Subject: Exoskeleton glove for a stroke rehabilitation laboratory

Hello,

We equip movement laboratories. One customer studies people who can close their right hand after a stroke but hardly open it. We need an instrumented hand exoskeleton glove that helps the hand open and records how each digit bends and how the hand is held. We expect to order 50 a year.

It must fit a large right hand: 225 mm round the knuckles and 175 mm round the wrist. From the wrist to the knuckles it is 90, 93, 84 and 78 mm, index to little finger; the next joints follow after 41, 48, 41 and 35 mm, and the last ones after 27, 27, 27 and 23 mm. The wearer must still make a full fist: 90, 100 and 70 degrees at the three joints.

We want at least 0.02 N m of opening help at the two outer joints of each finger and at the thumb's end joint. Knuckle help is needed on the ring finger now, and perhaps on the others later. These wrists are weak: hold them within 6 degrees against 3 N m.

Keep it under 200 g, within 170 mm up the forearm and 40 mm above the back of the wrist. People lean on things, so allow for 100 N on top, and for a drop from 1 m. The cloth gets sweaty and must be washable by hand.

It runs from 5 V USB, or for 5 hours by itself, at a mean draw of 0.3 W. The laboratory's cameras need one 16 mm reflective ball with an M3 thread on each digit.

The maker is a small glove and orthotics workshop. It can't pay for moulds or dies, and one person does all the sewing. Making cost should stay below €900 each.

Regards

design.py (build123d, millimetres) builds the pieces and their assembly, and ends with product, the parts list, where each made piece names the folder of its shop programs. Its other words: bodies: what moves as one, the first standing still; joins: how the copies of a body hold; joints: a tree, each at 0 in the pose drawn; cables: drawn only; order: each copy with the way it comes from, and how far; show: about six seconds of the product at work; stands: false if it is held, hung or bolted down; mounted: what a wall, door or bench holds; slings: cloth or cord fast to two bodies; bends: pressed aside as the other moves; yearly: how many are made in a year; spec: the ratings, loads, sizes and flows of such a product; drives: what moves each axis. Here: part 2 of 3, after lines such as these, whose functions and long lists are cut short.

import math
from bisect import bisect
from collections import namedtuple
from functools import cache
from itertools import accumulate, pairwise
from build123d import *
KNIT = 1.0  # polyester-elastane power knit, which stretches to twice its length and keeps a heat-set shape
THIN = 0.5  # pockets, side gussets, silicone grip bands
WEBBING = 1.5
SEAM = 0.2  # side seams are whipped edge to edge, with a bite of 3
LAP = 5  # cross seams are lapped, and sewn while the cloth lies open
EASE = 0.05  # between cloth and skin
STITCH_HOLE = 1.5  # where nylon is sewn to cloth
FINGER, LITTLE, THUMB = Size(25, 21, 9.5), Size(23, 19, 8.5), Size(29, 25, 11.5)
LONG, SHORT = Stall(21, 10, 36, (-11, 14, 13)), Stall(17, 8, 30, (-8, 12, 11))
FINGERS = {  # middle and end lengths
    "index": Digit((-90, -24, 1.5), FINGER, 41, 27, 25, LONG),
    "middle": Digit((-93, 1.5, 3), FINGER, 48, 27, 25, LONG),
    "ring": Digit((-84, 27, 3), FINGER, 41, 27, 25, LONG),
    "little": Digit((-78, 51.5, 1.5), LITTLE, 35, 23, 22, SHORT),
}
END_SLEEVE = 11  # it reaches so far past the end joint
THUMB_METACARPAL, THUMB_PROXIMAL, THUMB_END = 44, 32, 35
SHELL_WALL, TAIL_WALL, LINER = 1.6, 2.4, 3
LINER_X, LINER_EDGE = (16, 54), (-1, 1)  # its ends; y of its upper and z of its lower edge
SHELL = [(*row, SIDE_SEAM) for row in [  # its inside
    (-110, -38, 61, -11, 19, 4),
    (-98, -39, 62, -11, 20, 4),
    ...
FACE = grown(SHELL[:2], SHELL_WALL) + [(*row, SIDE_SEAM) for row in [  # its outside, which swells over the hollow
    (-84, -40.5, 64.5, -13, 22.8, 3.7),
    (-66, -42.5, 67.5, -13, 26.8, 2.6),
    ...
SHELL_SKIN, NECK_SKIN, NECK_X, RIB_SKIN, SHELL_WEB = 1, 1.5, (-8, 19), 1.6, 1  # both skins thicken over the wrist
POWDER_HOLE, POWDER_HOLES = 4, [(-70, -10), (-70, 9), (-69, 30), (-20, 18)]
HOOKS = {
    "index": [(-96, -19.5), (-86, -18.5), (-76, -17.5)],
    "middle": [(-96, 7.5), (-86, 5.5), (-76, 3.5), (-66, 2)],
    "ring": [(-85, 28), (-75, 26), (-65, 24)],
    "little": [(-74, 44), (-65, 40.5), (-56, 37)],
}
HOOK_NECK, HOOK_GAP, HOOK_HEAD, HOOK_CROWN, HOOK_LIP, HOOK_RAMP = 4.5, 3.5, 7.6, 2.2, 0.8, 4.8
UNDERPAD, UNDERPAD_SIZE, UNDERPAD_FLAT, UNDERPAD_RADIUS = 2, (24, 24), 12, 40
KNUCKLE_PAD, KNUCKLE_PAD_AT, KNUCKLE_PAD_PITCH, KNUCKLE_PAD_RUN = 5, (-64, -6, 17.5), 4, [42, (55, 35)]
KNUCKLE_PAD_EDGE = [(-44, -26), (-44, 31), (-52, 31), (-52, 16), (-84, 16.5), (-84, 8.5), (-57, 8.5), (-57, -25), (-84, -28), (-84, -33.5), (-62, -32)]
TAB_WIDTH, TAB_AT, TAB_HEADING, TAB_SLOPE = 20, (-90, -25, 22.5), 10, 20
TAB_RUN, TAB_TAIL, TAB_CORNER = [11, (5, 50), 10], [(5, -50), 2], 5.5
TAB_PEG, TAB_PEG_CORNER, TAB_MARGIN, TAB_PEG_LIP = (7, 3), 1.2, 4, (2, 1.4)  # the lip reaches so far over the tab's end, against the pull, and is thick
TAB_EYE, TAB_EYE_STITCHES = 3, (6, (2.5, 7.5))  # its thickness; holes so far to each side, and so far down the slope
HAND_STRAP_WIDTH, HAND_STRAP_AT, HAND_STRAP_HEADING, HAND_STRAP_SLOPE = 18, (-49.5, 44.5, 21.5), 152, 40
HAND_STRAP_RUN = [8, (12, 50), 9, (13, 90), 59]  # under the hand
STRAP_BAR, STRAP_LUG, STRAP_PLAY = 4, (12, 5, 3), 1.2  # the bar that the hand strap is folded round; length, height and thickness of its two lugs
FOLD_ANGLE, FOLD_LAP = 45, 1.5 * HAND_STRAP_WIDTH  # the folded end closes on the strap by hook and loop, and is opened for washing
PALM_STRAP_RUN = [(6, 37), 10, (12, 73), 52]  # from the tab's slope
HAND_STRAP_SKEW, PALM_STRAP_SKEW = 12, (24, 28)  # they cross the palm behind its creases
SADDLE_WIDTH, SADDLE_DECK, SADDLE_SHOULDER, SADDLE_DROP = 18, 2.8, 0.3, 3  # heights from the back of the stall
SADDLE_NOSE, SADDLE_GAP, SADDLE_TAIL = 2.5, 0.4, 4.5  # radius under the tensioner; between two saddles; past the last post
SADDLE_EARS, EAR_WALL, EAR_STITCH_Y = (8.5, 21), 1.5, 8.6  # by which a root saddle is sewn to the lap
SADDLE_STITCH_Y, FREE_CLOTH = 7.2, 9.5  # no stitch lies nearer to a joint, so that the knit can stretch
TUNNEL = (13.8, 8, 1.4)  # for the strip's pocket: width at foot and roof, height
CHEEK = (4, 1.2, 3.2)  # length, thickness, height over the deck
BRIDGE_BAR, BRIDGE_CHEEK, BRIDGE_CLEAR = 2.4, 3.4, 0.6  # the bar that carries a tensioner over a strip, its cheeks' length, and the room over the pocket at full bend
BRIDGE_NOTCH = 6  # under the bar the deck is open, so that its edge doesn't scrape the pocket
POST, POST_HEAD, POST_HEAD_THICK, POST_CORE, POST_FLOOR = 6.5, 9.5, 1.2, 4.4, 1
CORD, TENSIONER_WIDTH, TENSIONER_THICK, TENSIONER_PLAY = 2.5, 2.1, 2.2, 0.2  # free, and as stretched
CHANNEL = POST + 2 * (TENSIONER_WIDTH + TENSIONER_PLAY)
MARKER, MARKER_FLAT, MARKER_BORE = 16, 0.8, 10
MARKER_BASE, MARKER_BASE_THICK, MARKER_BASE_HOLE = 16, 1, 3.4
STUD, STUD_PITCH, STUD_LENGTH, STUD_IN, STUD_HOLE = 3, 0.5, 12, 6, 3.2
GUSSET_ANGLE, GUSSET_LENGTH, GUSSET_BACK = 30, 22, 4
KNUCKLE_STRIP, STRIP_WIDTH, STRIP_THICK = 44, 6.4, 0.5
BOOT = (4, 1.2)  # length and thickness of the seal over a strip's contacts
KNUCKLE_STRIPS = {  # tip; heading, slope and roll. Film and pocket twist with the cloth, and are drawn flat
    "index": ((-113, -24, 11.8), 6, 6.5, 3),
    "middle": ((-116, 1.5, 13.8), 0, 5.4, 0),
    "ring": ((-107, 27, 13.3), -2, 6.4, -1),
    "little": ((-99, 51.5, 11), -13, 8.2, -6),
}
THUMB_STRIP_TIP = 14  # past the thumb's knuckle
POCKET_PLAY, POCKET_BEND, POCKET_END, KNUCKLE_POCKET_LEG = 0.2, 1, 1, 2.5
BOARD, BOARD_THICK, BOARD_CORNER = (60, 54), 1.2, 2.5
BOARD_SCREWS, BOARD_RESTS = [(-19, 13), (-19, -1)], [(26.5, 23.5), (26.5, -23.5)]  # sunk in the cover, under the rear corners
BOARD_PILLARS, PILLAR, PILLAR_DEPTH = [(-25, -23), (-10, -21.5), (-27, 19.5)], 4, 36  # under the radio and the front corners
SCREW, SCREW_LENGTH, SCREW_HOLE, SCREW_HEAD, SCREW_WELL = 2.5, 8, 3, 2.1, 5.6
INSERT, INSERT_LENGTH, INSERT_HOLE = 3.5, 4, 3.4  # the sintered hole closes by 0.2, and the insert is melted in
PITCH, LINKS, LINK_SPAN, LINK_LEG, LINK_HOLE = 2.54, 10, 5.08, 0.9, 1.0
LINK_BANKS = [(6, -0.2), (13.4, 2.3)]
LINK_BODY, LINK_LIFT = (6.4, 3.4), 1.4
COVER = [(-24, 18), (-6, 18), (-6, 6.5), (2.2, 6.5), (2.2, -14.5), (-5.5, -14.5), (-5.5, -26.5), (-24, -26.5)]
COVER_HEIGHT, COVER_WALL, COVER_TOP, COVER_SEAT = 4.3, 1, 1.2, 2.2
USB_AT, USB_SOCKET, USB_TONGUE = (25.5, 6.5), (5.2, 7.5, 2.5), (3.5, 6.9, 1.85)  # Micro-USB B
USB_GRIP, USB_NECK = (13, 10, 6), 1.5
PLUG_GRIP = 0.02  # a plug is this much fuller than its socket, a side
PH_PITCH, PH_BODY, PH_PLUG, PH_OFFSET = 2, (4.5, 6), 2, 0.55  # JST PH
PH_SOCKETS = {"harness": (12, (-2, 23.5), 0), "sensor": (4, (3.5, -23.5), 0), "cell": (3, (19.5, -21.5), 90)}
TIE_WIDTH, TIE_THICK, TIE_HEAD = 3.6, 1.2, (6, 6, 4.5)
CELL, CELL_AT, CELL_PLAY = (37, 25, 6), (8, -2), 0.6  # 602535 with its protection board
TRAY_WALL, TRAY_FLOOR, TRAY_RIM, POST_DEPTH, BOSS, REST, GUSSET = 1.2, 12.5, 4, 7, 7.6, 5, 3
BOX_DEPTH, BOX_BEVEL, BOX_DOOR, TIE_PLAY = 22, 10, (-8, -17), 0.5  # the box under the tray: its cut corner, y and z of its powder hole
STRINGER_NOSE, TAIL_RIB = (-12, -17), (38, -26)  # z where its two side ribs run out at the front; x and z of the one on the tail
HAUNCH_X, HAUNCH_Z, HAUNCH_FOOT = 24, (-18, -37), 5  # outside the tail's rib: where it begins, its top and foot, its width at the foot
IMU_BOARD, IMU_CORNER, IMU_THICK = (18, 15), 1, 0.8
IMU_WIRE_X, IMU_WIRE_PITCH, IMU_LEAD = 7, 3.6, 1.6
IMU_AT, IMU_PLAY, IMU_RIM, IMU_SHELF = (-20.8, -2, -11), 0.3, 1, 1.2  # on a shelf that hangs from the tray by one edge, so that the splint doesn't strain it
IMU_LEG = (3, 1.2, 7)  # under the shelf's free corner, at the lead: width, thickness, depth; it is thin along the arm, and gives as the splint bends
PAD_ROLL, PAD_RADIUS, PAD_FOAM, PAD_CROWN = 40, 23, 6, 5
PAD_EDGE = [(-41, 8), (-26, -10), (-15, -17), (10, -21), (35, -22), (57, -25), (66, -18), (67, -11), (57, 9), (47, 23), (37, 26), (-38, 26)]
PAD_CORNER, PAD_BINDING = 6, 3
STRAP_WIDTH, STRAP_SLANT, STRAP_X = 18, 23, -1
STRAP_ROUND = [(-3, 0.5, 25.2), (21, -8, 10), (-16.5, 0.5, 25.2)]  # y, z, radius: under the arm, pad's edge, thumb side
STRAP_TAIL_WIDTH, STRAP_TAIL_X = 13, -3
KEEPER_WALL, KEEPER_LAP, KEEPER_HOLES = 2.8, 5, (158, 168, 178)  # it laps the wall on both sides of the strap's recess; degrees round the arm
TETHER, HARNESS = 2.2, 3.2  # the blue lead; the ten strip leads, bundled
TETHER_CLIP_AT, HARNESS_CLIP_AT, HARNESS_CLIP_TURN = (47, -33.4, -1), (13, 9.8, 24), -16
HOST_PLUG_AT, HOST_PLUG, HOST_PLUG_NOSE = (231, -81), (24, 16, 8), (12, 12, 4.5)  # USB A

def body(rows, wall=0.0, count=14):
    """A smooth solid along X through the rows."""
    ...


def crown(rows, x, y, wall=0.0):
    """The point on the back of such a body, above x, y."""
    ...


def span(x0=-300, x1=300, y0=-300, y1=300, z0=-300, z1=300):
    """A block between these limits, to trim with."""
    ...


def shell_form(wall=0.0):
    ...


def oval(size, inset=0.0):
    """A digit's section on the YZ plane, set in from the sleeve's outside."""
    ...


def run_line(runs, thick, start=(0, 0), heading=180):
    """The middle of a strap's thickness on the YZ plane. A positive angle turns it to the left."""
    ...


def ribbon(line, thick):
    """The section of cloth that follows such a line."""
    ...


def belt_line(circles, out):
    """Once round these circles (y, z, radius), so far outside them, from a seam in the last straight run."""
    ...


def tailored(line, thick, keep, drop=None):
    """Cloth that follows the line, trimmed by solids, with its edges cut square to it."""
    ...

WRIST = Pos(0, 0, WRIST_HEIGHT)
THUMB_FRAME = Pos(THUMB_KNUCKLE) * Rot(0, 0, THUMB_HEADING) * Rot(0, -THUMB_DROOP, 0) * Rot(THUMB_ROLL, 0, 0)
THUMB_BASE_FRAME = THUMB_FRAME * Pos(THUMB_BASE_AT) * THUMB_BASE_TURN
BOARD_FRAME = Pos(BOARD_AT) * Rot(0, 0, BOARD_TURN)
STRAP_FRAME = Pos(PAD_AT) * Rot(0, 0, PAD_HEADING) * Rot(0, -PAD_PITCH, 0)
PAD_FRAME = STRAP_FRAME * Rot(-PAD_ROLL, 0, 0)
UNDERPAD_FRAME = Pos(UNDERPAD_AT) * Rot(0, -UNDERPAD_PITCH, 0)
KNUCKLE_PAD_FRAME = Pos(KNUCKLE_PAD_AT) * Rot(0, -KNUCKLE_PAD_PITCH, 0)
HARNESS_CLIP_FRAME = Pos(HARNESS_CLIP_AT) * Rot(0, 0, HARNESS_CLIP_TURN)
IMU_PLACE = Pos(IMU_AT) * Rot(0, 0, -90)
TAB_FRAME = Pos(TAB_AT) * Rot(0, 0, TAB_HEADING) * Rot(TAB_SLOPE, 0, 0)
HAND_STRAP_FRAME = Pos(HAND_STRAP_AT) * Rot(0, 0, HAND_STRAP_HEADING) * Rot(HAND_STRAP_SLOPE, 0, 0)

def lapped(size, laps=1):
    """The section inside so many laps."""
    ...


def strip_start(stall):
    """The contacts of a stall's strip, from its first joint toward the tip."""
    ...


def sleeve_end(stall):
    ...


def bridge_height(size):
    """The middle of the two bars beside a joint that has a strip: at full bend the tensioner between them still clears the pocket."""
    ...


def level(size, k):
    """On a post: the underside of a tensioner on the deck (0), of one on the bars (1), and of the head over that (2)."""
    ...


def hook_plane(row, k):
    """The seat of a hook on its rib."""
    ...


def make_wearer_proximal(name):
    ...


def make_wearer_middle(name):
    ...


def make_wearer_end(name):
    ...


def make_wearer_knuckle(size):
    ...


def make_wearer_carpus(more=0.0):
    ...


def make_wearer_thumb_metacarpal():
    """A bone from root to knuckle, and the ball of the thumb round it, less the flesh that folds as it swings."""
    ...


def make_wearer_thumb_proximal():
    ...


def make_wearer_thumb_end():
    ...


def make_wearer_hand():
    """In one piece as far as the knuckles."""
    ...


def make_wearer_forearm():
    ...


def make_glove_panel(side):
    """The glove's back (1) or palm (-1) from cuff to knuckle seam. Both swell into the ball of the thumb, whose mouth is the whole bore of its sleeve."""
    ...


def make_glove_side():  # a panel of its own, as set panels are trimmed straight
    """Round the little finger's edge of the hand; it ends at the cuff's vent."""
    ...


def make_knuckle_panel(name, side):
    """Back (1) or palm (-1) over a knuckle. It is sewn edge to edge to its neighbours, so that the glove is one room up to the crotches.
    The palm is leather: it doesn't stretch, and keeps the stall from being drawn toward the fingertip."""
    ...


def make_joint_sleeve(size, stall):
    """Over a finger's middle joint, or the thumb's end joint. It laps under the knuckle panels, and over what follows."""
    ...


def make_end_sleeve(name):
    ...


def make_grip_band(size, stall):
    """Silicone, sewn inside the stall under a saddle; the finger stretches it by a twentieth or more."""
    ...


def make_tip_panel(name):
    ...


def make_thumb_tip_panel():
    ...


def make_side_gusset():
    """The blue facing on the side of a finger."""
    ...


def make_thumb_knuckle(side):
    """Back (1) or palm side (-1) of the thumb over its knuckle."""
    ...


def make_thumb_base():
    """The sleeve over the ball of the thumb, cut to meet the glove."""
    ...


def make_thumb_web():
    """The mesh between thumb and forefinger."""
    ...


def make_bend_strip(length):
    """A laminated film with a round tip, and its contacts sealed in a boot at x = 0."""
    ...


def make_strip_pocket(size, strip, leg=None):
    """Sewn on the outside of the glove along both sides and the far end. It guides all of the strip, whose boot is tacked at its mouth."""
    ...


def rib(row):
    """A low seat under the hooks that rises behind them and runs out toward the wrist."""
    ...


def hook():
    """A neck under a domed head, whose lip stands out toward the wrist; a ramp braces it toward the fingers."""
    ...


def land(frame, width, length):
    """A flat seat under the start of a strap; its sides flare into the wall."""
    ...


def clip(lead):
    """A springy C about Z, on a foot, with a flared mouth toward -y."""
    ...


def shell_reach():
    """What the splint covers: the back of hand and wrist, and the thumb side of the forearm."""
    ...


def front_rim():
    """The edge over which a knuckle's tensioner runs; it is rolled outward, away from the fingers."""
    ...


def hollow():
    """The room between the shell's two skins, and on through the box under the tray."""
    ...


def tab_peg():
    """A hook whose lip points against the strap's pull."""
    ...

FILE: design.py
def make_shell():
    """The splint: hook plate, hollow neck with the board's carrier, and a tail that winds to the thumb side of the forearm."""
    notch, recess = HAND_STRAP_WIDTH + 2 * STRAP_PLAY, STRAP_WIDTH + 2 * STRAP_PLAY
    across_bar = Plane(HAND_STRAP_FRAME * Rot(-HAND_STRAP_SLOPE, 0, 0) * Plane.YZ.location)
    with BuildPart() as part:
        add(body(FACE, count=30))
        add(land(TAB_FRAME, TAB_WIDTH, TAB_RUN[0] - TAB_PEG_LIP[0]))  # short, so that the eye can be pushed back from under the lip
        add(inside_strap(WEBBING + KEEPER_WALL, recess + 2 * KEEPER_LAP))  # the keeper, to which the forearm strap is laced
        add(shell_reach(), mode=Mode.INTERSECT)
        add(carrier().moved(BOARD_FRAME))
        add(front_rim())
        with BuildSketch(across_bar):
            with Locations(((STRAP_LUG[0] - STRAP_LUG[1]) / 2, 0)):
                SlotOverall(*STRAP_LUG[:2])
        extrude(amount=notch / 2 + STRAP_LUG[2], both=True)
        add(shell_form().cut(strap_way(recess).moved(STRAP_FRAME)), mode=Mode.SUBTRACT)
        add(inside_strap(WEBBING, recess), mode=Mode.SUBTRACT)
        for row, hooks in HOOKS.items():
            for solid in rib(row):
                add(solid)
            with Locations(*[hook_plane(row, k) for k in range(len(hooks))]):
                add(hook())
        add(hollow(), mode=Mode.SUBTRACT)
        with Locations(*[crown(SHELL, x, y) for x, y in POWDER_HOLES]):
            Cylinder(POWDER_HOLE / 2, 3 * SHELL_SKIN, mode=Mode.SUBTRACT)
        with Locations(BOARD_FRAME * Pos(CELL_AT[0] + tray_size()[0] / 2, *BOX_DOOR) * Rot(0, 90, 0)):
            Cylinder(POWDER_HOLE / 2, 4 * TRAY_WALL, mode=Mode.SUBTRACT)
        with Locations(BOARD_FRAME * Pos(LINK_BANKS[1][0], CELL_AT[1], -TRAY_FLOOR - TRAY_WALL)):  # the tie's way
            Box(TIE_WIDTH + 2 * TIE_PLAY, BOARD[1], TIE_THICK + 2 * TIE_PLAY, align=(Align.CENTER, Align.CENTER, Align.MAX), mode=Mode.SUBTRACT)
        add(tab_peg().moved(TAB_FRAME))
        with BuildSketch(Plane(HAND_STRAP_FRAME * Plane.YZ.location)):  # the hand strap's way round its bar
            with Locations((-STRAP_BAR, 0)):
                SlotCenterToCenter(2 * STRAP_BAR, STRAP_BAR + 2 * WEBBING + STRAP_PLAY)
            Circle(STRAP_BAR / 2, mode=Mode.SUBTRACT)
        extrude(amount=notch / 2, both=True, mode=Mode.SUBTRACT)
        with Locations(*[STRAP_FRAME * hole for hole in lace_holes()]):
            Cylinder(STITCH_HOLE / 2, 2 * STRAP_ROUND[2][2], align=(Align.CENTER, Align.CENTER, Align.MIN), mode=Mode.SUBTRACT)
        add(clip(TETHER).moved(Pos(TETHER_CLIP_AT)))
        add(clip(HARNESS).moved(HARNESS_CLIP_FRAME * Rot(0, 90, 180)))
    return part.part


def lining(outer, inner):
    """A layer between shell and forearm, from so far to so far inside the shell."""
    with BuildPart() as part:
        add(shell_form(outer))
        add(span(*LINER_X, y1=LINER_EDGE[0], z0=LINER_EDGE[1]), mode=Mode.INTERSECT)
        add(shell_form(inner), mode=Mode.SUBTRACT)
    return part.part


def make_liner_patch():
    """Hook tape in the shell. It catches in the felt, which peels off it to be washed."""
    return lining(0.0, KNIT)


def make_splint_liner():
    return lining(KNIT, LINER)


def knuckle_pad_line():
    return run_line(KNUCKLE_PAD_RUN, KNUCKLE_PAD, (KNUCKLE_PAD_RUN[0], KNUCKLE_PAD / 2))


def make_knuckle_pad():
    """It bears the straps' pull on the metacarpals, and holds the plate off the strips, which slide in its channels.
    Its rear edge is sewn on the glove's back, so that it is washed with the glove."""
    with BuildPart() as reach:
        with BuildSketch() as outline:
            Polygon(*[(x - KNUCKLE_PAD_AT[0], y - KNUCKLE_PAD_AT[1]) for x, y in KNUCKLE_PAD_EDGE], align=None)
            fillet(outline.vertices(), 2)
        extrude(amount=4 * KNUCKLE_PAD, both=True)
    return tailored(knuckle_pad_line(), KNUCKLE_PAD, reach.part)


def underpad_line(above, thick):
    bend = (UNDERPAD_RADIUS + above, math.degrees((UNDERPAD_SIZE[1] - UNDERPAD_FLAT) / 2 / UNDERPAD_RADIUS))
    first = run_line([(bend[0], -bend[1])], thick, (UNDERPAD_FLAT / 2, above + thick / 2), 0)[0] @ 1
    return run_line([bend, UNDERPAD_FLAT, bend], thick, (first.Y, first.Z), 180 - bend[1])


def make_underpad():
    """Foam with a brushed upper face, sewn on the glove's back and washed with it."""
    with BuildPart() as part:
        extrude(ribbon(underpad_line(0, UNDERPAD), UNDERPAD), UNDERPAD_SIZE[0] / 2, both=True)
    return part.part


def make_hook_patch():
    """Hook tape under the shell. It catches in the underpad, which peels off it with the glove to be washed."""
    with BuildPart() as part:
        extrude(ribbon(underpad_line(UNDERPAD, KNIT), KNIT), UNDERPAD_SIZE[0] / 2, both=True)
    return part.part


def ply_line(above, thick, rest=()):
    """One of the three plies that hang on the peg, so far above its seat: over the shell's edge and down the slope, along which they are box-stitched together."""
    flat, (radius, angle), slope = TAB_RUN
    return run_line([flat, (radius + above, angle), slope, *rest], thick, (0, above + thick / 2))


def ply(line, thick, width):
    """Its eye drops over the peg's head without stretching, and the pull draws it under the lip."""
    with BuildPart() as part:
        extrude(ribbon(line, thick), width / 2, both=True)
        fillet(part.edges().filter_by(Axis.Z).group_by(Axis.Y)[-1], TAB_CORNER)
        with BuildSketch():
            with Locations((0, -TAB_MARGIN)):
                RectangleRounded(TAB_PEG[0] + 2 * SEAM, TAB_PEG[1] + TAB_PEG_LIP[0] + 2 * SEAM, TAB_PEG_CORNER, align=(Align.CENTER, Align.MAX))
        extrude(amount=TAB_EYE + 2 * WEBBING, mode=Mode.SUBTRACT)
    return part.part


def make_tab_eye():
    """The lowest ply, of nylon. It takes the peg's force, and hands it to the webbing through six stitch holes far from the cut ends."""
    line, (side, rows) = ply_line(0, TAB_EYE), TAB_EYE_STITCHES
    with BuildPart() as part:
        add(ply(line, TAB_EYE, HAND_STRAP_WIDTH))
        with BuildSketch(Plane(line[-1] @ 0, x_dir=(1, 0, 0), z_dir=Vector(1, 0, 0).cross(line[-1] % 0))):
            with Locations(*[(k * side, row) for k in (-1, 0, 1) for row in rows]):
                Circle(STITCH_HOLE / 2)
        extrude(amount=TAB_EYE, both=True, mode=Mode.SUBTRACT)
    return part.part


def tab_line():
    return ply_line(TAB_EYE + WEBBING, WEBBING, TAB_TAIL)


def make_index_tab():
    """The top ply of the palm strap's end; its tail is the grip to unhook it."""
    return ply(tab_line(), WEBBING, TAB_WIDTH)


def hand_strap_line():
    """From its end, which lies on the outside of the strap, up round the shell's bar, and down under the hand."""
    first, (radius, angle), upright, (low_radius, _), _ = HAND_STRAP_RUN
    over, middle, turn = WEBBING + EASE, (STRAP_BAR + WEBBING) / 2, math.radians(FOLD_ANGLE)
    closing = (2 * middle * math.cos(turn) - over) / math.sin(turn)
    lying = first - 2 * middle * math.sin(turn) - closing * math.cos(turn)
    last = math.degrees((FOLD_LAP - lying - (radius + over) * math.radians(angle) - upright) / (low_radius + over))
    fold = [(STRAP_BAR / 2, 180 + FOLD_ANGLE), closing, (STRAP_BAR / 2, -FOLD_ANGLE), lying, (radius + over, angle), upright, (low_radius + over, last)]
    end = run_line(fold, WEBBING, (0, -middle), 0)[-1] @ 1
    back = [(run[0], -run[1]) if isinstance(run, tuple) else run for run in fold[::-1]]
    return run_line(back + HAND_STRAP_RUN, WEBBING, (end.Y, end.Z), angle + last)


def make_hand_strap():
    """Loop-faced: from the shell's bar round the edge of the hand and across the palm. Its folded end is hook-faced, and closes on it."""
    way = span(-HAND_STRAP_WIDTH / 2, HAND_STRAP_WIDTH / 2).moved(Rot(-HAND_STRAP_SLOPE, 0, 0) * Rot(0, 0, HAND_STRAP_SKEW))
    return tailored(hand_strap_line(), WEBBING, way)


def palm_strap_line():
    """Its upright run is as long as brings it under the hand strap."""
    bend, about, *rest = PALM_STRAP_RUN
    line = lambda upright: ply_line(TAB_EYE, WEBBING, [bend, upright, *rest])
    height = lambda frame, edges: (frame * Pos(edges[-1] @ 1)).position.Z
    short = height(TAB_FRAME, line(about)) - height(HAND_STRAP_FRAME, hand_strap_line()) + WEBBING
    return line(about + short / math.sin(math.radians(rest[0][1])))


def make_palm_strap():
    """Hook-faced: from the peg, between eye and tab, under the hand, where it laps the hand strap and sets the girth."""
    line, plies = palm_strap_line(), len(TAB_RUN)
    way = span(-HAND_STRAP_WIDTH / 2 + 1, HAND_STRAP_WIDTH / 2 - 1).moved(Pos(line[plies] @ 0) * Rot(-TAB_SLOPE, 0, 0) * Rot(0, 0, -PALM_STRAP_SKEW[0]) * Rot(0, -PALM_STRAP_SKEW[1], 0))
    with BuildPart() as part:
        add(ply(line[:plies], WEBBING, TAB_WIDTH))
        add(tailored(line[plies:], WEBBING, way))
    return part.part


def saddle(size, start, end, post, stitches, joints, step=None, bridge=True, stud=False, on_lap=False):
    """A deck over the strip's pocket, on two rails that are sewn on fore and aft; lengths count from a joint toward the tip.
    At each joint a round nose between two cheeks guides the tensioner, and meets the next saddle when the finger is straight.
    At a joint with a strip the cheeks rise to a bridge, whose bar carries the tensioner clear of the pocket.
    From the step on, where a sleeve ends, the rails reach down to the cloth under it."""
    top, ends = size.height / 2, (start + SADDLE_GAP / 2, end - SADDLE_GAP / 2)
    both_sides = lambda *corners: [(side * y, z) for side in (1, -1) for y, z in corners[::side]]
    with BuildPart() as part:
        with BuildSketch(Plane.YZ.offset(-ends[1])):
            Polygon(*both_sides((SADDLE_WIDTH / 2, top - SADDLE_DROP), (SADDLE_WIDTH / 2, top + SADDLE_SHOULDER), (CHANNEL / 2, top + SADDLE_DECK)), align=None)
        extrude(amount=ends[1] - ends[0])
        with BuildSketch(Plane.XZ):
            with Locations((-sum(ends) / 2, top + (SADDLE_DECK - SADDLE_DROP) / 2)):
                RectangleRounded(ends[1] - ends[0], SADDLE_DECK + SADDLE_DROP, SADDLE_NOSE)
        extrude(amount=SADDLE_WIDTH, both=True, mode=Mode.INTERSECT)
        if on_lap:
            with BuildPart():
                with BuildSketch(Plane.XY.offset(top - SADDLE_DROP - 1)):
                    with Locations((-ends[0] - SADDLE_EARS[0] / 2, 0)):
                        RectangleRounded(*SADDLE_EARS, EAR_WALL)
                extrude(amount=SADDLE_DROP + 1 + KNIT + EAR_WALL)
                extrude(oval(size, -KNIT - EAR_WALL), end - start, both=True, mode=Mode.INTERSECT)
        for side in (1, -1):
            with BuildSketch(Plane.XZ.offset(side * CHANNEL / 2)):
                for joint in joints:
                    length, height = (BRIDGE_CHEEK, level(size, 2) - top) if bridge and joint == 0 else (CHEEK[0], SADDLE_DECK + CHEEK[2])
                    with Locations((-ends[0] - length / 2 if joint == start else length / 2 - ends[1], top)):
                        RectangleRounded(length, height, 1, align=(Align.CENTER, Align.MIN))
                if bridge:  # a brace behind the tall cheek
                    behind = 1 if end == 0 else -1
                    Polygon(*[(behind * x, z) for x, z in ((BRIDGE_BAR, top), (2 * BRIDGE_CHEEK, top), (BRIDGE_BAR, level(size, 1)))][::behind], align=None)
            extrude(amount=side * CHEEK[1])
        if bridge:
            with Locations((behind * (SADDLE_GAP + BRIDGE_BAR / 2), 0, bridge_height(size))):
                Cylinder(BRIDGE_BAR / 2, CHANNEL + CHEEK[1], rotation=(90, 0, 0))
            with BuildSketch(Plane.XY.offset(top)):
                RectangleRounded(2 * abs(post) - POST_HEAD, BRIDGE_NOTCH, SADDLE_NOSE)
            extrude(amount=SADDLE_DECK, mode=Mode.SUBTRACT)
        with BuildSketch(Plane.YZ):
            RectangleRounded(*lapped(size))
            Polygon(*both_sides((TUNNEL[0] / 2, 0), (TUNNEL[0] / 2, top), (TUNNEL[1] / 2, top + TUNNEL[2])), align=None)
        extrude(amount=end - start, both=True, mode=Mode.SUBTRACT)
        with BuildSketch(Plane.YZ.offset(-start)):
            RectangleRounded(*size)
        extrude(amount=start - (step + SEAM if step else end), mode=Mode.SUBTRACT)
        if on_lap:  # the ears lie on the doubled cloth; between them the strip is drawn out
            with BuildSketch(Plane.YZ.offset(-start)):
                RectangleRounded(*lapped(size, -1))
                Rectangle(TUNNEL[0], 2 * size.height)
            extrude(amount=-LAP - SEAM, mode=Mode.SUBTRACT)
        with Locations(*[(-along, side * (EAR_STITCH_Y if along < start + LAP else SADDLE_STITCH_Y), top) for along in stitches for side in (1, -1)]):
            Cylinder(STITCH_HOLE / 2, size.height, mode=Mode.SUBTRACT)
        head = level(size, 2) if bridge else level(size, 0) + TENSIONER_THICK + TENSIONER_PLAY
        for z0, z1, across in ((top + SADDLE_DECK, head, POST), (head, head + POST_HEAD_THICK, POST_HEAD)):
            with Locations((-post, 0, z0)):
                Cylinder(across / 2, z1 - z0, align=(Align.CENTER, Align.CENTER, Align.MIN))
        fillet(part.faces().sort_by(Axis.Z)[-1].edges(), THIN)
        bore, depth = (STUD_HOLE, STUD_IN) if stud else (POST_CORE, z1 - top)  # the stud's hole is blind
        with Locations((-post, 0, z1)):
            CounterSinkHole(bore / 2, bore / 2 + 0.3, depth, 90)
        if stud:  # cored from below, up to the floor of that hole
            with Locations((-post, 0, top)):
                Cylinder(POST_CORE / 2, z1 - STUD_IN - POST_FLOOR - top, align=(Align.CENTER, Align.CENTER, Align.MIN), mode=Mode.SUBTRACT)
    return part.part


def make_root_saddle(size, stall):
    """On the first phalanx, about the joint after it."""
    return saddle(lapped(size), -stall.before, 0, stall.posts[0], (LAP / 2 - stall.before, -FREE_CLOTH), [0], on_lap=True)


def make_finger_saddle(name):
    """On the middle phalanx from joint to joint, pulled both ways; it carries the marker."""
    digit = FINGERS[name]
    return saddle(lapped(digit.size), 0, digit.middle, digit.stall.posts[1], (FREE_CLOTH, sleeve_end(digit.stall) - LAP / 2), [0, digit.middle], sleeve_end(digit.stall), stud=True)


def make_tip_saddle(size, stall):
    end = stall.posts[2] + SADDLE_TAIL
    return saddle(lapped(size, 2), 0, end, stall.posts[2], (END_SLEEVE - LAP / 2, end - LAP / 2), [0], END_SLEEVE, bridge=False)


def make_thumb_saddle():
    """On the thumb's end; it carries the marker."""
    step = sleeve_end(LONG)
    return saddle(lapped(THUMB), 0, step + SADDLE_TAIL, LONG.posts[2], (FREE_CLOTH, step - LAP / 2), [0], step, stud=True)


def make_tensioner(length, first=POST, second=POST):
    """A rubber ring as it sits, stretched over two posts."""
    with BuildPart() as part:
        with BuildSketch():
            for more, mode in ((TENSIONER_WIDTH, Mode.ADD), (0, Mode.SUBTRACT)):
                a, b = first / 2 + more, second / 2 + more
                lean = math.asin((a - b) / length)
                side = lambda x, r, way: (x - r * math.sin(lean), way * r * math.cos(lean))
                with BuildLine(mode=Mode.PRIVATE) as loop:
                    ThreePointArc(side(0, a, 1), (a, 0), side(0, a, -1))
                    Line(side(0, a, -1), side(-length, b, -1))
                    ThreePointArc(side(-length, b, -1), (-length - b, 0), side(-length, b, 1))
                    Line(side(-length, b, 1), side(0, a, 1))
                make_face(loop.edges(), mode=mode)
        extrude(amount=TENSIONER_THICK, dir=(0, 0, 1))
        fillet(part.edges().filter_by(Plane.XY), TENSIONER_WIDTH / 3)
    return part.part


def make_marker_base():
    with BuildPart() as part:
        with BuildSketch():
            RectangleRounded(MARKER_BASE, MARKER_BASE, 1)
            Circle(MARKER_BASE_HOLE / 2, mode=Mode.SUBTRACT)
        extrude(amount=MARKER_BASE_THICK)
    return part.part


def make_marker():
    with BuildPart() as part:
        with Locations((0, 0, MARKER / 2 - MARKER_FLAT)):
            Sphere(MARKER / 2)
        split(bisect_by=Plane.XY)
        Cylinder(STUD / 2, 2 * MARKER_BORE, mode=Mode.SUBTRACT)
    return part.part


def make_marker_stud():  # ISO 4026 M3 x 12, bonded down on the floor of its hole
    with BuildPart() as part:
        Cylinder(STUD / 2, STUD_LENGTH, align=(Align.CENTER, Align.CENTER, Align.MAX))
        chamfer(part.faces().sort_by(Axis.Z)[0].edges(), 0.35)
        with BuildSketch():
            RegularPolygon(0.75, 6, major_radius=False)
        extrude(amount=-2, mode=Mode.SUBTRACT)
    return part.part


# ================================================================ forearm
def tray_size():
    return CELL[0] + 2 * (CELL_PLAY + TRAY_WALL), CELL[1] + 2 * (CELL_PLAY + TRAY_WALL)


def box_outline(inset=0.0):
    """The tray's outline, less the corner that overhangs the shell."""
    length, width = (side - 2 * inset for side in tray_size())
    with BuildSketch() as outline:
        with Locations(CELL_AT):
            Rectangle(length, width)
        chamfer(outline.vertices().group_by(Axis.X)[-1].sort_by(Axis.Y)[-1], BOX_BEVEL - inset / 2)
    return outline.sketch


def stringers():
    """The box's side walls, which run on as ribs to the board's front edge and, on the thumb side, down the tail to the keeper."""
    length, width = tray_size()
    front, rear, nose, low = CELL_AT[0] - length / 2, CELL_AT[0] + length / 2, TRAY_WALL - BOARD[0] / 2, -TRAY_FLOOR - BOX_DEPTH
    with BuildPart() as part:
        for side, end in ((1, [(TAIL_RIB[0], low), TAIL_RIB, (rear, -TRAY_FLOOR)]), (-1, [(CELL_AT[0], low), (CELL_AT[0], -TRAY_FLOOR)])):
            with BuildSketch(Plane.XZ.offset(side * width / 2 - CELL_AT[1])):
                Polygon((front, -TRAY_RIM), (nose, STRINGER_NOSE[side > 0]), (nose, low), *end, align=None)
            extrude(amount=-side * TRAY_WALL)
    return part.part


def haunch():
    """A wedge in the corner between the tail's rib and the keeper, on which the forearm strap pulls; its back is flush with the rib's."""
    length, width = tray_size()
    side, (top, low) = CELL_AT[1] - width / 2, HAUNCH_Z
    head, toe = Vector(CELL_AT[0] + length / 2, 0, -TRAY_FLOOR), Vector(TAIL_RIB[0], 0, TAIL_RIB[1])
    with BuildPart() as part:
        with BuildSketch(Plane.YZ.offset(HAUNCH_X)):
            Polygon((side, top), (side - HAUNCH_FOOT, low), (side, low), align=None)
        extrude(amount=TAIL_RIB[0] - HAUNCH_X)
        split(bisect_by=Plane(head, z_dir=(toe - head).cross(Vector(0, 1, 0))), keep=Keep.BOTTOM)
    return part.part


def carrier():
    """The cell's tray, whose walls run down to the shell as a closed box; two screw bosses, two rests, three pillars and a rib for the board, and the inertial board's shelf with its leg; in the board's frame."""
    length, width = tray_size()
    with BuildPart() as part:
        with BuildSketch(Plane(IMU_PLACE).offset(IMU_THICK)):
            RectangleRounded(*(side + 2 * (IMU_PLAY + IMU_RIM) for side in IMU_BOARD), IMU_CORNER + IMU_RIM)
        extrude(amount=-IMU_THICK - IMU_SHELF)
        with BuildSketch(Plane(IMU_PLACE)):
            RectangleRounded(*(side + 2 * IMU_PLAY for side in IMU_BOARD), IMU_CORNER)
        extrude(amount=IMU_THICK, mode=Mode.SUBTRACT)
        with Locations(IMU_PLACE * Pos(IMU_WIRE_X, 0, 0)):  # room for the lead's solder joints
            Box(3, IMU_BOARD[1] - 1, 2 * IMU_SHELF, mode=Mode.SUBTRACT)
        with Locations(IMU_PLACE * Pos(IMU_BOARD[0] / 2 - IMU_CORNER, -IMU_BOARD[1] / 2 - IMU_PLAY - IMU_RIM, 0)):
            Box(*IMU_LEG, align=(Align.MAX, Align.MIN, Align.MAX))
        with Locations((CELL_AT[0] + (TRAY_WALL - length) / 2, CELL_AT[1])):
            Box(TRAY_WALL, width, TRAY_RIM, align=(Align.CENTER, Align.CENTER, Align.MAX))
        with BuildSketch():
            with Locations(*BOARD_PILLARS):
                Circle(PILLAR / 2)
        extrude(amount=-PILLAR_DEPTH)
        with BuildSketch(Plane.XY.offset(-TRAY_RIM)):
            with Locations(CELL_AT):
                Rectangle(length, width)
        extrude(amount=TRAY_RIM - TRAY_FLOOR - TRAY_WALL)
        for x, y in BOARD_SCREWS + BOARD_RESTS:
            root = Vector(CELL_AT[0] + math.copysign(length / 2 - BOSS / 2, x), min(max(y, CELL_AT[1] - width / 2 + BOSS / 2), CELL_AT[1] + width / 2 - BOSS / 2))
            arm, low = Vector(x, y) - root, -TRAY_FLOOR if (x, y) in BOARD_RESTS else -POST_DEPTH - 1
            with BuildSketch(Plane(root, x_dir=arm, z_dir=arm.cross(Vector(0, 0, 1)))):
                Polygon((0, -TRAY_RIM), (0, low), (BOSS / 2, low), (arm.length, THIN - POST_DEPTH), (arm.length, -TRAY_RIM), align=None)
            extrude(amount=GUSSET / 2, both=True)
        with BuildSketch():
            with Locations(*BOARD_SCREWS):
                Circle(BOSS / 2)
            with Locations(*BOARD_RESTS):
                Circle(REST / 2)
        extrude(amount=-POST_DEPTH)
        extrude(box_outline().moved(Pos(0, 0, -TRAY_FLOOR)), -BOX_DEPTH)
        add(stringers())
        add(haunch())
        with BuildSketch(Plane.XY.offset(-TRAY_FLOOR)):
            with Locations(CELL_AT):
                RectangleRounded(CELL[0] + 2 * CELL_PLAY, CELL[1] + 2 * CELL_PLAY, 1)
            with Locations((PH_SOCKETS["cell"][1][0], CELL_AT[1] - width / 2)):
                Rectangle(PH_BODY[0] + 1.5, 4 * TRAY_WALL)  # way out for the cell's leads
        extrude(amount=TRAY_FLOOR - TRAY_RIM + THIN, mode=Mode.SUBTRACT)
        with BuildSketch():
            with Locations(*BOARD_SCREWS):
                Circle(INSERT_HOLE / 2)
        extrude(amount=-INSERT_LENGTH - 1.5, mode=Mode.SUBTRACT)
    return part.part


def strap_line(out):
    """Once round arm and pad, from its opening on the pad's crown."""
    y, z = (PAD_CROWN / 2 * f(math.radians(PAD_ROLL)) for f in (math.cos, math.sin))
    over = PAD_RADIUS + PAD_FOAM + KNIT
    return belt_line([(-y, z, over), STRAP_ROUND[2], *STRAP_ROUND[:2], (y, -z, over)], out)


def strap_way(width, x=STRAP_X):
    """The slanted slice of space in which the strap lies."""
    return span(-width / 2, width / 2).moved(Pos(x, 0, 0) * Rot(0, 0, -STRAP_SLANT))


def inside_strap(out, width):
    line = strap_line(out)
    room = Solid.extrude(Face(Wire([*line, Edge.make_line(line[-1] @ 1, line[0] @ 0)])).moved(Pos(-100, 0, 0)), (200, 0, 0))
    return (room & strap_way(width)).moved(STRAP_FRAME)


def pad_line(radius, thick):
    bend = (radius, 75)
    first = run_line([(radius, -bend[1])], thick, (PAD_CROWN / 2, radius + thick / 2), 0)[0] @ 1
    return run_line([bend, PAD_CROWN, bend], thick, (first.Y, first.Z), 180 - bend[1])


def pad_layer(radius, thick, band=None, drop=None):
    """Foam, facing and binding end on the same rays."""
    spread = (radius + thick / 2 + PAD_CROWN / 2) / (PAD_RADIUS + PAD_FOAM / 2 + PAD_CROWN / 2)
    with BuildPart() as reach:
        with BuildSketch() as outline:
            Polygon(*[(x, y * spread) for x, y in PAD_EDGE], align=None)
            fillet(outline.vertices(), PAD_CORNER)
            if band:
                offset(amount=-band, mode=Mode.SUBTRACT)
        extrude(amount=2 * radius, dir=(0, 0, 1))
    return tailored(pad_line(radius, thick), thick, reach.part, drop)


def make_forearm_pad():
    return pad_layer(PAD_RADIUS, PAD_FOAM)


def make_pad_facing():
    return pad_layer(PAD_RADIUS + PAD_FOAM, KNIT)


def make_pad_binding():
    """The tape along the pad's free edge, from the strap round to the strap."""
    return pad_layer(PAD_RADIUS + PAD_FOAM + KNIT, THIN, PAD_BINDING, span(x1=STRAP_WIDTH / 2 + KNIT).moved(Pos(STRAP_X, 0, 0) * Rot(0, 0, -STRAP_SLANT)).moved(Rot(PAD_ROLL, 0, 0)))


def lace_holes():
    """Where the forearm strap is laced to the keeper, in the strap's frame."""
    y, z, radius = STRAP_ROUND[2]
    middle = lambda angle: STRAP_X + (y + (radius + WEBBING) * math.cos(math.radians(angle))) * math.tan(math.radians(STRAP_SLANT))
    return [Pos(middle(angle) + side * STRAP_WIDTH / 3, y, z) * Rot(angle - 90, 0, 0) for angle in KEEPER_HOLES for side in (1, -1)]


def make_forearm_strap():
    """A lace through its six holes holds it in the keeper, and is undone for washing."""
    with BuildPart() as part:
        add(tailored(strap_line(WEBBING / 2), WEBBING, strap_way(STRAP_WIDTH)))
        with Locations(*lace_holes()):
            Cylinder(STITCH_HOLE / 2, 2 * STRAP_ROUND[2][2], align=(Align.CENTER, Align.CENTER, Align.MIN), mode=Mode.SUBTRACT)
    return part.part


def strap_tail_line():
    line = strap_line(WEBBING + KNIT / 2)
    return [*line[-3:-1], Edge.make_line(line[-1] @ 0, line[0] @ 1), *line[1:3]]


def make_strap_tail():
    """The hook tape across the strap's opening: sewn on the thumb side's end, it catches in the loop face of the other."""
    return tailored(strap_tail_line(), KNIT, strap_way(STRAP_TAIL_WIDTH, STRAP_TAIL_X))


# ================================================================ electronics
def link_legs(centre=(0, 0)):
    return [(centre[0] + side * LINK_SPAN / 2, centre[1] + (k - (LINKS - 1) / 2) * PITCH) for k in range(LINKS) for side in (-1, 1)]


def make_main_board():
    with BuildPart() as part:
        with BuildSketch():
            RectangleRounded(*BOARD, BOARD_CORNER)
            with Locations(*BOARD_SCREWS):
                Circle(SCREW_HOLE / 2, mode=Mode.SUBTRACT)
            with Locations(*[leg for bank in LINK_BANKS for leg in link_legs(bank)]):
                Circle(LINK_HOLE / 2, mode=Mode.SUBTRACT)
        extrude(amount=BOARD_THICK)
    return part.part


def make_inertial_board():
    with BuildPart() as part:
        with BuildSketch():
            RectangleRounded(*IMU_BOARD, IMU_CORNER)
        extrude(amount=IMU_THICK)
    return part.part


def make_link_bank():
    """Ten insulated shorting links, one for each bend channel."""
    with BuildPart() as part:
        with Locations((0, 0, LINK_LIFT)):
            Box(LINK_BODY[0] - 1, LINKS * PITCH - 1, LINK_BODY[1] - 1, align=(Align.CENTER, Align.CENTER, Align.MIN))
            with GridLocations(0, PITCH, 1, LINKS):
                Box(LINK_BODY[0], PITCH - SEAM, LINK_BODY[1], align=(Align.CENTER, Align.CENTER, Align.MIN))
        with BuildSketch(Plane.XY.offset(LINK_LIFT)):
            with Locations(*link_legs()):
                Circle(LINK_LEG / 2)
        extrude(amount=-LINK_LIFT - BOARD_THICK - 1)
    return part.part

def make_chip_cover():
    """The black patch over controller and multiplexer. Two sunk screws hold it and the board."""
    with BuildPart() as part:
        with BuildSketch() as outline:
            Polygon(*COVER[::-1], align=None)
            fillet(outline.vertices(), 2)
        extrude(amount=COVER_HEIGHT, dir=(0, 0, 1))
        fillet(part.faces().sort_by(Axis.Z)[-1].edges(), COVER_WALL)
        with BuildSketch():
            offset(outline.sketch, -COVER_WALL)
        extrude(amount=COVER_HEIGHT - COVER_TOP, dir=(0, 0, 1), mode=Mode.SUBTRACT)
        with Locations(*BOARD_SCREWS):
            Cylinder(BOSS / 2, COVER_HEIGHT - COVER_TOP, align=(Align.CENTER, Align.CENTER, Align.MIN))
        with Locations(*[(x, y, COVER_HEIGHT) for x, y in BOARD_SCREWS]):
            CounterBoreHole(SCREW_HOLE / 2, SCREW_WELL / 2, COVER_HEIGHT - COVER_SEAT)
    return part.part


def make_usb_socket():
    with BuildPart() as part:
        Box(*USB_SOCKET, align=(Align.MIN, Align.CENTER, Align.MIN))
        fillet(part.edges().filter_by(Axis.X), 0.6)
        with Locations((USB_SOCKET[0], 0, USB_SOCKET[2] / 2)):
            Box(*USB_TONGUE, align=(Align.MAX, Align.CENTER, Align.CENTER), mode=Mode.SUBTRACT)
    return part.part


def make_usb_plug():
    """Its origin is the socket's mouth."""
    with BuildPart() as part:
        with Locations((USB_NECK, 0, 0)):
            Box(*USB_GRIP, align=(Align.MIN, Align.CENTER, Align.CENTER))
        fillet(part.edges().filter_by(Axis.Z).group_by(Axis.X)[-1].sort_by(Axis.Y)[-1], 6)
        fillet(part.edges().filter_by(Plane.XY), 1)
        with Locations((-USB_TONGUE[0], 0, 0)):
            Box(USB_TONGUE[0] + USB_NECK + 1, *(size + 2 * PLUG_GRIP for size in USB_TONGUE[1:]), align=(Align.MIN, Align.CENTER, Align.CENTER))
    return part.part


def ph_mouth(ways, more=0.0):
    """The keyed room of a PH socket."""
    with BuildSketch() as mouth:
        Rectangle((ways - 1) * PH_PITCH + 2.9 + more, PH_BODY[0] - 1 + more)
        with Locations((0, -THIN)):
            Rectangle((ways - 1) * PH_PITCH - 1, PH_BODY[0] - 1)
    return mouth.sketch


def make_ph_socket(ways):  # hangs under the board
    with BuildPart() as part:
        Box((ways - 1) * PH_PITCH + 3.9, *PH_BODY, align=(Align.CENTER, Align.CENTER, Align.MAX))
        extrude(ph_mouth(ways).moved(Pos(0, 0, -1.5)), -PH_BODY[1], mode=Mode.SUBTRACT)
    return part.part


def make_ph_plug(ways):
    with BuildPart() as part:
        extrude(ph_mouth(ways, 2 * PLUG_GRIP).moved(Pos(0, 0, -1.5)), 1.5 - PH_BODY[1] - PH_PLUG)
        with Locations((0, 0, -PH_BODY[1] - PH_PLUG)):
            Box((ways - 1) * PH_PITCH + 3.8, PH_BODY[0], 1, align=(Align.CENTER, Align.CENTER, Align.MIN))
    return part.part


def make_cell():
    with BuildPart() as part:
        Box(*CELL, align=(Align.CENTER, Align.CENTER, Align.MIN))
        fillet(part.edges().filter_by(Axis.X), 1.5)
    return part.part


def make_cable_tie():
    """Round board and tray: it holds the board down on its rests. In the board's frame."""
    edge, width, low = BOARD[1] / 2, tray_size()[1], -TRAY_FLOOR - TRAY_WALL
    with BuildPart() as part:
        with BuildSketch(Plane.YZ) as loop:
            Polygon((edge, BOARD_THICK), (-edge, BOARD_THICK), (-edge, 0), (CELL_AT[1] - width / 2, low), (CELL_AT[1] + width / 2, low), (edge, 0), align=None)
            room = loop.sketch_local
            offset(amount=TIE_THICK)
            corner = CELL_AT[1] - width / 2
            with Locations(Pos((corner - edge) / 2, low / 2) * Rot(0, 0, math.degrees(math.atan2(low, corner + edge)))):
                Rectangle(TIE_HEAD[1], TIE_HEAD[2], align=(Align.CENTER, Align.MAX))
            add(room, mode=Mode.SUBTRACT)
        extrude(amount=TIE_WIDTH / 2, both=True)
    return part.part


def make_board_screw():  # ISO 7045 M2.5 x 8
    with BuildPart() as part:
        Cylinder(SCREW, SCREW_HEAD, align=(Align.CENTER, Align.CENTER, Align.MIN))
        fillet(part.faces().sort_by(Axis.Z)[-1].edges(), 1.1)
        Cylinder(SCREW / 2, SCREW_LENGTH, align=(Align.CENTER, Align.CENTER, Align.MAX))
        with BuildSketch(Plane.XY.offset(SCREW_HEAD)):
            Rectangle(2.6, 0.6)
            Rectangle(0.6, 2.6)
        extrude(amount=-1.2, mode=Mode.SUBTRACT)
    return part.part


def make_insert():
    with BuildPart() as part:
        with BuildSketch():
            Circle(INSERT / 2)
            Circle(SCREW / 2, mode=Mode.SUBTRACT)
        extrude(amount=-INSERT_LENGTH)
    return part.part


def make_host_plug():
    with BuildPart() as part:
        Box(*HOST_PLUG, align=(Align.MIN, Align.CENTER, Align.MIN))
        fillet(part.edges(), 2)
        with Locations((HOST_PLUG[0], 0, HOST_PLUG[2] / 2)):
            Box(*HOST_PLUG_NOSE, align=(Align.MIN, Align.CENTER, Align.CENTER))
    return part.part


# ================================================================ where the copies go
BIG = ("index", "middle", "ring")


def on_finger(name, along=0, up=0):
    """So far from a finger's knuckle toward its tip, and so far above its axis."""
    return WRIST * Pos(FINGERS[name].knuckle) * Pos(-along, 0, up)


def on_thumb(along=0, up=0):
    return WRIST * THUMB_FRAME * Pos(-along, 0, up)


def on_board(x=0, y=0, z=0):
    return WRIST * BOARD_FRAME * Pos(x, y, z)


def at_joint(name, k):
    """A finger's knuckle (0), middle joint (1) or end joint (2)."""
    return on_finger(name, sum(FINGERS[name][2:2 + k]))


def on_stall(name, along=0, up=0):
    """So far from a finger's middle joint, or the thumb's end joint, toward the tip."""
    return (on_thumb(THUMB_PROXIMAL) if name == "thumb" else at_joint(name, 1)) * Pos(-along, 0, up)


def at_post(name, k, ring):
    """On a digit's k-th post: at the deck (0), at the bars' height (1), or under its head (2)."""
    if name == "thumb":
        return on_stall(name, LONG.posts[2 * k], level(lapped(THUMB), ring))
    digit = FINGERS[name]
    return at_joint(name, 1 + k // 2) * Pos(-digit.stall.posts[k], 0, level(lapped(digit.size, 1 + k // 2), ring))


def socket_place(name):
    _, (x, y), turn = PH_SOCKETS[name]
    return on_board(x, y) * Rot(0, 0, turn)


def tensioner_ends(name, k):
    """Over a finger's knuckle (0), its middle joint or the thumb's end joint (1), or its end joint (2)."""
    if k == 1:
        return at_post(name, 0, 1), at_post(name, 1, 1)
    if k == 2:
        return at_post(name, 1, 0) * Pos(0, 0, THIN), at_post(name, 2, 0)
    return WRIST * hook_plane(name, 0).offset(HOOK_GAP - TENSIONER_THICK - TENSIONER_PLAY).location, at_post(name, 0, 1) * Pos(0, 0, -TENSIONER_THICK - TENSIONER_PLAY - THIN)


def tensioner_span(name, k):
    start, end = tensioner_ends(name, k)
    return (start.position - end.position).length


def tensioner_place(name, k):
    start, end = tensioner_ends(name, k)
    along = (start.position - end.position).normalized()
    return Plane(start.position, x_dir=along, z_dir=along.cross(Plane(end).z_dir.cross(along))).location


KNUCKLE_STRIP_PLACES = [WRIST * Pos(tip) * Rot(0, 0, heading) * Rot(0, -slope, 0) * Rot(roll, 0, 0) * Pos(KNUCKLE_STRIP, 0, 0) for tip, heading, slope, roll in KNUCKLE_STRIPS.values()]
STRIP_PLACES = [  # three middle joints, the thumb's knuckle and its end joint
    *[on_stall(n, strip_start(LONG), lapped(FINGER).height / 2) for n in BIG],
    on_thumb(THUMB_STRIP_TIP - LONG.strip, THUMB.height / 2),
    on_stall("thumb", strip_start(LONG), lapped(THUMB).height / 2),
]
LITTLE_STRIP_PLACE = on_stall("little", strip_start(SHORT), lapped(LITTLE).height / 2)
MARKER_PLACES = [at_post(n, 1, 2) * Pos(0, 0, POST_HEAD_THICK) for n in (*FINGERS, "thumb")]
GUSSETS = [("index", 180), ("index", 0), ("middle", 0)]
FLIP, MOUTH = Rot(180, 0, 0), Pos(-BOOT[0], 0, 0)

if __name__ == "__main__":
    middle_phalanx, end_phalanx, knuckle = make_wearer_middle("index"), make_wearer_end("index"), make_wearer_knuckle(FINGER)
    band, little_band, middle_sleeve, gusset = make_grip_band(FINGER, LONG), make_grip_band(LITTLE, SHORT), make_joint_sleeve(FINGER, LONG), make_side_gusset()
    end_sleeve, tip, little_tip, thumb_tip = make_end_sleeve("index"), make_tip_panel("index"), make_tip_panel("little"), make_thumb_tip_panel()
    root_saddle, finger_saddle, tip_saddle = make_root_saddle(FINGER, LONG), make_finger_saddle("index"), make_tip_saddle(FINGER, LONG)
    middle_ring, end_ring = make_tensioner(tensioner_span("index", 1)), make_tensioner(tensioner_span("index", 2))
    knuckle_strip, knuckle_pocket = make_bend_strip(KNUCKLE_STRIP), make_strip_pocket(FINGER, KNUCKLE_STRIP, KNUCKLE_POCKET_LEG)
    strip, pocket = make_bend_strip(LONG.strip), make_strip_pocket(lapped(FINGER), LONG.strip)
    base, stud, marker = make_marker_base(), make_marker_stud(), make_marker()
    links, screw, insert = make_link_bank(), make_board_screw(), make_insert()

    assembly = Compound(children=[
        WRIST * make_wearer_forearm(),  # Wearer forearm-1
        WRIST * make_wearer_carpus(),  # Wearer carpus-1
        WRIST * make_wearer_hand(),  # Wearer hand-1
        *[at_joint(n, 0) * knuckle for n in BIG],  # Wearer knuckle
        at_joint("index", 0) * make_wearer_proximal("index"),  # Wearer index first phalanx-1
        at_joint("middle", 0) * make_wearer_proximal("middle"),  # Wearer middle first phalanx-1
        at_joint("ring", 0) * make_wearer_proximal("ring"),  # Wearer ring first phalanx-1
        *[at_joint(n, 1) * middle_phalanx for n in BIG],  # Wearer middle phalanx
        *[at_joint(n, 2) * end_phalanx for n in BIG],  # Wearer end phalanx
        at_joint("little", 0) * make_wearer_knuckle(LITTLE),  # Little wearer knuckle-1
        at_joint("little", 0) * make_wearer_proximal("little"),  # Little wearer first phalanx-1
        at_joint("little", 1) * make_wearer_middle("little"),  # Little wearer middle phalanx-1
        at_joint("little", 2) * make_wearer_end("little"),  # Little wearer end phalanx-1
        on_thumb() * make_wearer_thumb_metacarpal(),  # Wearer thumb metacarpal-1
        on_thumb() * make_wearer_thumb_proximal(),  # Wearer thumb first phalanx-1
        on_stall("thumb") * make_wearer_thumb_end(),  # Wearer thumb end phalanx-1

        WRIST * make_glove_panel(1),  # Glove back-1
        WRIST * make_glove_panel(-1),  # Glove palm-1
        WRIST * make_glove_side(),  # Glove side-1
        WRIST * make_knuckle_panel("index", 1),  # Index knuckle back-1
        WRIST * make_knuckle_panel("middle", 1),  # Middle knuckle back-1
        WRIST * make_knuckle_panel("ring", 1),  # Ring knuckle back-1
        WRIST * make_knuckle_panel("little", 1),  # Little knuckle back-1
        WRIST * make_knuckle_panel("index", -1),  # Index knuckle palm-1
        WRIST * make_knuckle_panel("middle", -1),  # Middle knuckle palm-1
        WRIST * make_knuckle_panel("ring", -1),  # Ring knuckle palm-1
        WRIST * make_knuckle_panel("little", -1),  # Little knuckle palm-1
        *[on_stall(n, -LONG.before) * middle_sleeve for n in BIG],  # Middle joint sleeve
        *[on_stall(n, along) * band for along in (-LONG.before, sleeve_end(LONG) - LAP - LONG.band) for n in BIG],  # Grip band
        *[on_stall(n, sleeve_end(LONG) - LAP) * end_sleeve for n in BIG],  # End joint sleeve
        *[at_joint(n, 2) * side * tip for side in (Pos(), FLIP) for n in BIG],  # Fingertip panel
        on_stall("little", -SHORT.before) * make_joint_sleeve(LITTLE, SHORT),  # Little middle joint sleeve-1
        *[on_stall("little", along) * little_band for along in (-SHORT.before, sleeve_end(SHORT) - LAP - SHORT.band)],  # Little grip band
        on_stall("little", sleeve_end(SHORT) - LAP) * make_end_sleeve("little"),  # Little end joint sleeve-1
        *[at_joint("little", 2) * side * little_tip for side in (Pos(), FLIP)],  # Little fingertip panel
        *[on_stall(n, -GUSSET_BACK) * Rot(0, 0, turn) * gusset for n, turn in GUSSETS],  # Side gusset
        WRIST * THUMB_BASE_FRAME * make_thumb_base(),  # Thumb base sleeve-1
        on_thumb() * make_thumb_knuckle(1),  # Thumb knuckle back-1
        on_thumb() * make_thumb_knuckle(-1),  # Thumb knuckle palm-1
        on_thumb() * make_thumb_web(),  # Thumb web-1
        on_stall("thumb", -LONG.before) * make_joint_sleeve(THUMB, LONG),  # Thumb joint sleeve-1
        on_stall("thumb", -LONG.before) * make_grip_band(THUMB, LONG),  # Thumb grip band-1
        *[on_stall("thumb") * side * thumb_tip for side in (Pos(), FLIP)],  # Thumb tip panel
        *[place * knuckle_strip for place in KNUCKLE_STRIP_PLACES],  # Knuckle bend strip
        *[place * MOUTH * knuckle_pocket for place in KNUCKLE_STRIP_PLACES],  # Knuckle strip pocket
        *[place * strip for place in STRIP_PLACES],  # Bend strip
        *[place * MOUTH * pocket for place in STRIP_PLACES],  # Strip pocket
        LITTLE_STRIP_PLACE * make_bend_strip(SHORT.strip),  # Little bend strip-1
        LITTLE_STRIP_PLACE * MOUTH * make_strip_pocket(lapped(LITTLE), SHORT.strip),  # Little strip pocket-1

        WRIST * make_shell(),  # Back shell-1
        WRIST * make_splint_liner(),  # Splint liner-1
        WRIST * make_liner_patch(),  # Liner patch-1
        WRIST * UNDERPAD_FRAME * make_underpad(),  # Underpad-1
        WRIST * UNDERPAD_FRAME * make_hook_patch(),  # Hook patch-1
        WRIST * KNUCKLE_PAD_FRAME * make_knuckle_pad(),  # Knuckle pad-1
        WRIST * TAB_FRAME * make_tab_eye(),  # Tab eye-1
        WRIST * TAB_FRAME * make_index_tab(),  # Index tab-1
        WRIST * TAB_FRAME * make_palm_strap(),  # Palm strap-1
        WRIST * HAND_STRAP_FRAME * make_hand_strap(),  # Hand strap-1
        *[on_stall(n) * root_saddle for n in BIG],  # Root saddle
        *[on_stall(n) * finger_saddle for n in BIG],  # Finger saddle
        *[at_joint(n, 2) * tip_saddle for n in BIG],  # Tip saddle
        on_stall("little") * make_root_saddle(LITTLE, SHORT),  # Little root saddle-1
        on_stall("little") * make_finger_saddle("little"),  # Little finger saddle-1
        at_joint("little", 2) * make_tip_saddle(LITTLE, SHORT),  # Little tip saddle-1
        on_stall("thumb") * make_root_saddle(THUMB, LONG),  # Thumb root saddle-1
        on_stall("thumb") * make_thumb_saddle(),  # Thumb saddle-1
        *[tensioner_place(n, 1) * middle_ring for n in BIG],  # Middle joint tensioner
        *[tensioner_place(n, 2) * end_ring for n in BIG],  # End joint tensioner
        tensioner_place("little", 1) * make_tensioner(tensioner_span("little", 1)),  # Little middle joint tensioner-1
        tensioner_place("little", 2) * make_tensioner(tensioner_span("little", 2)),  # Little end joint tensioner-1
        tensioner_place("thumb", 1) * make_tensioner(tensioner_span("thumb", 1)),  # Thumb tensioner-1
        tensioner_place("ring", 0) * make_tensioner(tensioner_span("ring", 0), HOOK_NECK),  # Knuckle tensioner-1
        *[place * base for place in MARKER_PLACES],  # Marker base
        *[place * Pos(0, 0, STUD_LENGTH - STUD_IN) * stud for place in MARKER_PLACES],  # Marker stud
        *[place * Pos(0, 0, MARKER_BASE_THICK) * marker for place in MARKER_PLACES],  # Marker

        WRIST * PAD_FRAME * make_forearm_pad(),  # Forearm pad-1
        WRIST * PAD_FRAME * make_pad_facing(),  # Pad facing-1
        WRIST * PAD_FRAME * make_pad_binding(),  # Pad binding-1
        WRIST * STRAP_FRAME * make_forearm_strap(),  # Forearm strap-1
        WRIST * STRAP_FRAME * make_strap_tail(),  # Strap tail-1
        on_board() * make_main_board(),  # Main board-1
        on_board() * IMU_PLACE * make_inertial_board(),  # Inertial board-1
        on_board(z=BOARD_THICK) * make_chip_cover(),  # Chip cover-1
        *[on_board(x, y, BOARD_THICK) * links for x, y in LINK_BANKS],  # Link bank
        *[on_board(x, y, BOARD_THICK + COVER_SEAT) * screw for x, y in BOARD_SCREWS],  # Board screw
        *[on_board(x, y) * insert for x, y in BOARD_SCREWS],  # Insert
        on_board(*CELL_AT, -TRAY_FLOOR) * make_cell(),  # Cell-1
        on_board(LINK_BANKS[1][0]) * make_cable_tie(),  # Cable tie-1
        on_board(*USB_AT, BOARD_THICK) * make_usb_socket(),  # USB socket-1
        on_board(USB_AT[0] + USB_SOCKET[0], USB_AT[1], BOARD_THICK + USB_SOCKET[2] / 2) * make_usb_plug(),  # USB plug-1
        socket_place("harness") * make_ph_socket(PH_SOCKETS["harness"][0]),  # Harness socket-1
        socket_place("harness") * make_ph_plug(PH_SOCKETS["harness"][0]),  # Harness plug-1
        socket_place("sensor") * make_ph_socket(PH_SOCKETS["sensor"][0]),  # Sensor socket-1
        socket_place("sensor") * make_ph_plug(PH_SOCKETS["sensor"][0]),  # Sensor plug-1
        socket_place("cell") * make_ph_socket(PH_SOCKETS["cell"][0]),  # Cell socket-1
        socket_place("cell") * make_ph_plug(PH_SOCKETS["cell"][0]),  # Cell plug-1
        Pos(HOST_PLUG_AT) * make_host_plug(),  # Host plug-1
    ])


# ================================================================ the product
def copy(piece, finger, k=0):
    """The name of a finger's k-th copy of a piece."""
    return f"Little {piece.lower()}-{k + 1}" if finger == "little" else f"{piece}-{len(BIG) * k + BIG.index(finger) + 1}"


def numbered(piece, count):
    return [f"{piece}-{k + 1}" for k in range(count)]


def point(place):
    return [round(v, 3) for v in (place.position if isinstance(place, Location) else place)]


def way(place, direction):
    return point((place * Pos(direction)).position - place.position)


def made(material, finish, *names):
    return {name: {"folder": name.lower().replace(" ", "_"), "material": material, "finish": finish} for name in names}


def hinge(name, on, moves, place, axis, limits, **more):
    return {"name": name, "type": "hinge", "on": on, "moves": moves, "at": point(place), "axis": way(place, axis), "range": limits, "holds_by": "hand", **more}


def put(copies, direction, travel):
    return {"put": [copies] if isinstance(copies, str) else copies, "from": list(direction), "travel": travel}


def in_place(how, copies):
    return {"put": [copies] if isinstance(copies, str) else copies, "in_place": how}


def cable(d, finish, stops, first=None, last=None):
    """Through these (body, point) stops; first and last are the ways in which it leaves and arrives."""
    points = [Vector(p) for _, p in stops]
    ways = [(points[k] - points[max(k - 1, 0)]).normalized() * bool(k) if k else Vector() for k in range(len(points))]
    ways = [(a + b).normalized() for a, b in zip(ways, ways[1:] + [Vector()])]
    ways[0], ways[-1] = Vector(first or ways[0]), Vector(last or ways[-1])
    return {"d": d, "finish": finish, "through": [[on, point(p), point(w)] for (on, _), p, w in zip(stops, points, ways)]}


def lifted(*p):
    return Vector(*p) + WRIST.position


BLACK, SKIN = "#26282c fabric", "#b98a74 plastic"
UP, DOWN, FROM_TIPS, BEND = (0, 0, 1), (0, 0, -1), (-1, 0, 0), (0, -1, 0)
WEARER = [
    "Wearer forearm", "Wearer carpus", "Wearer hand", "Wearer knuckle", *[f"Wearer {n} first phalanx" for n in BIG], "Wearer middle phalanx", "Wearer end phalanx",
    "Little wearer knuckle", "Little wearer first phalanx", "Little wearer middle phalanx", "Little wearer end phalanx",
    "Wearer thumb metacarpal", "Wearer thumb first phalanx", "Wearer thumb end phalanx",
]
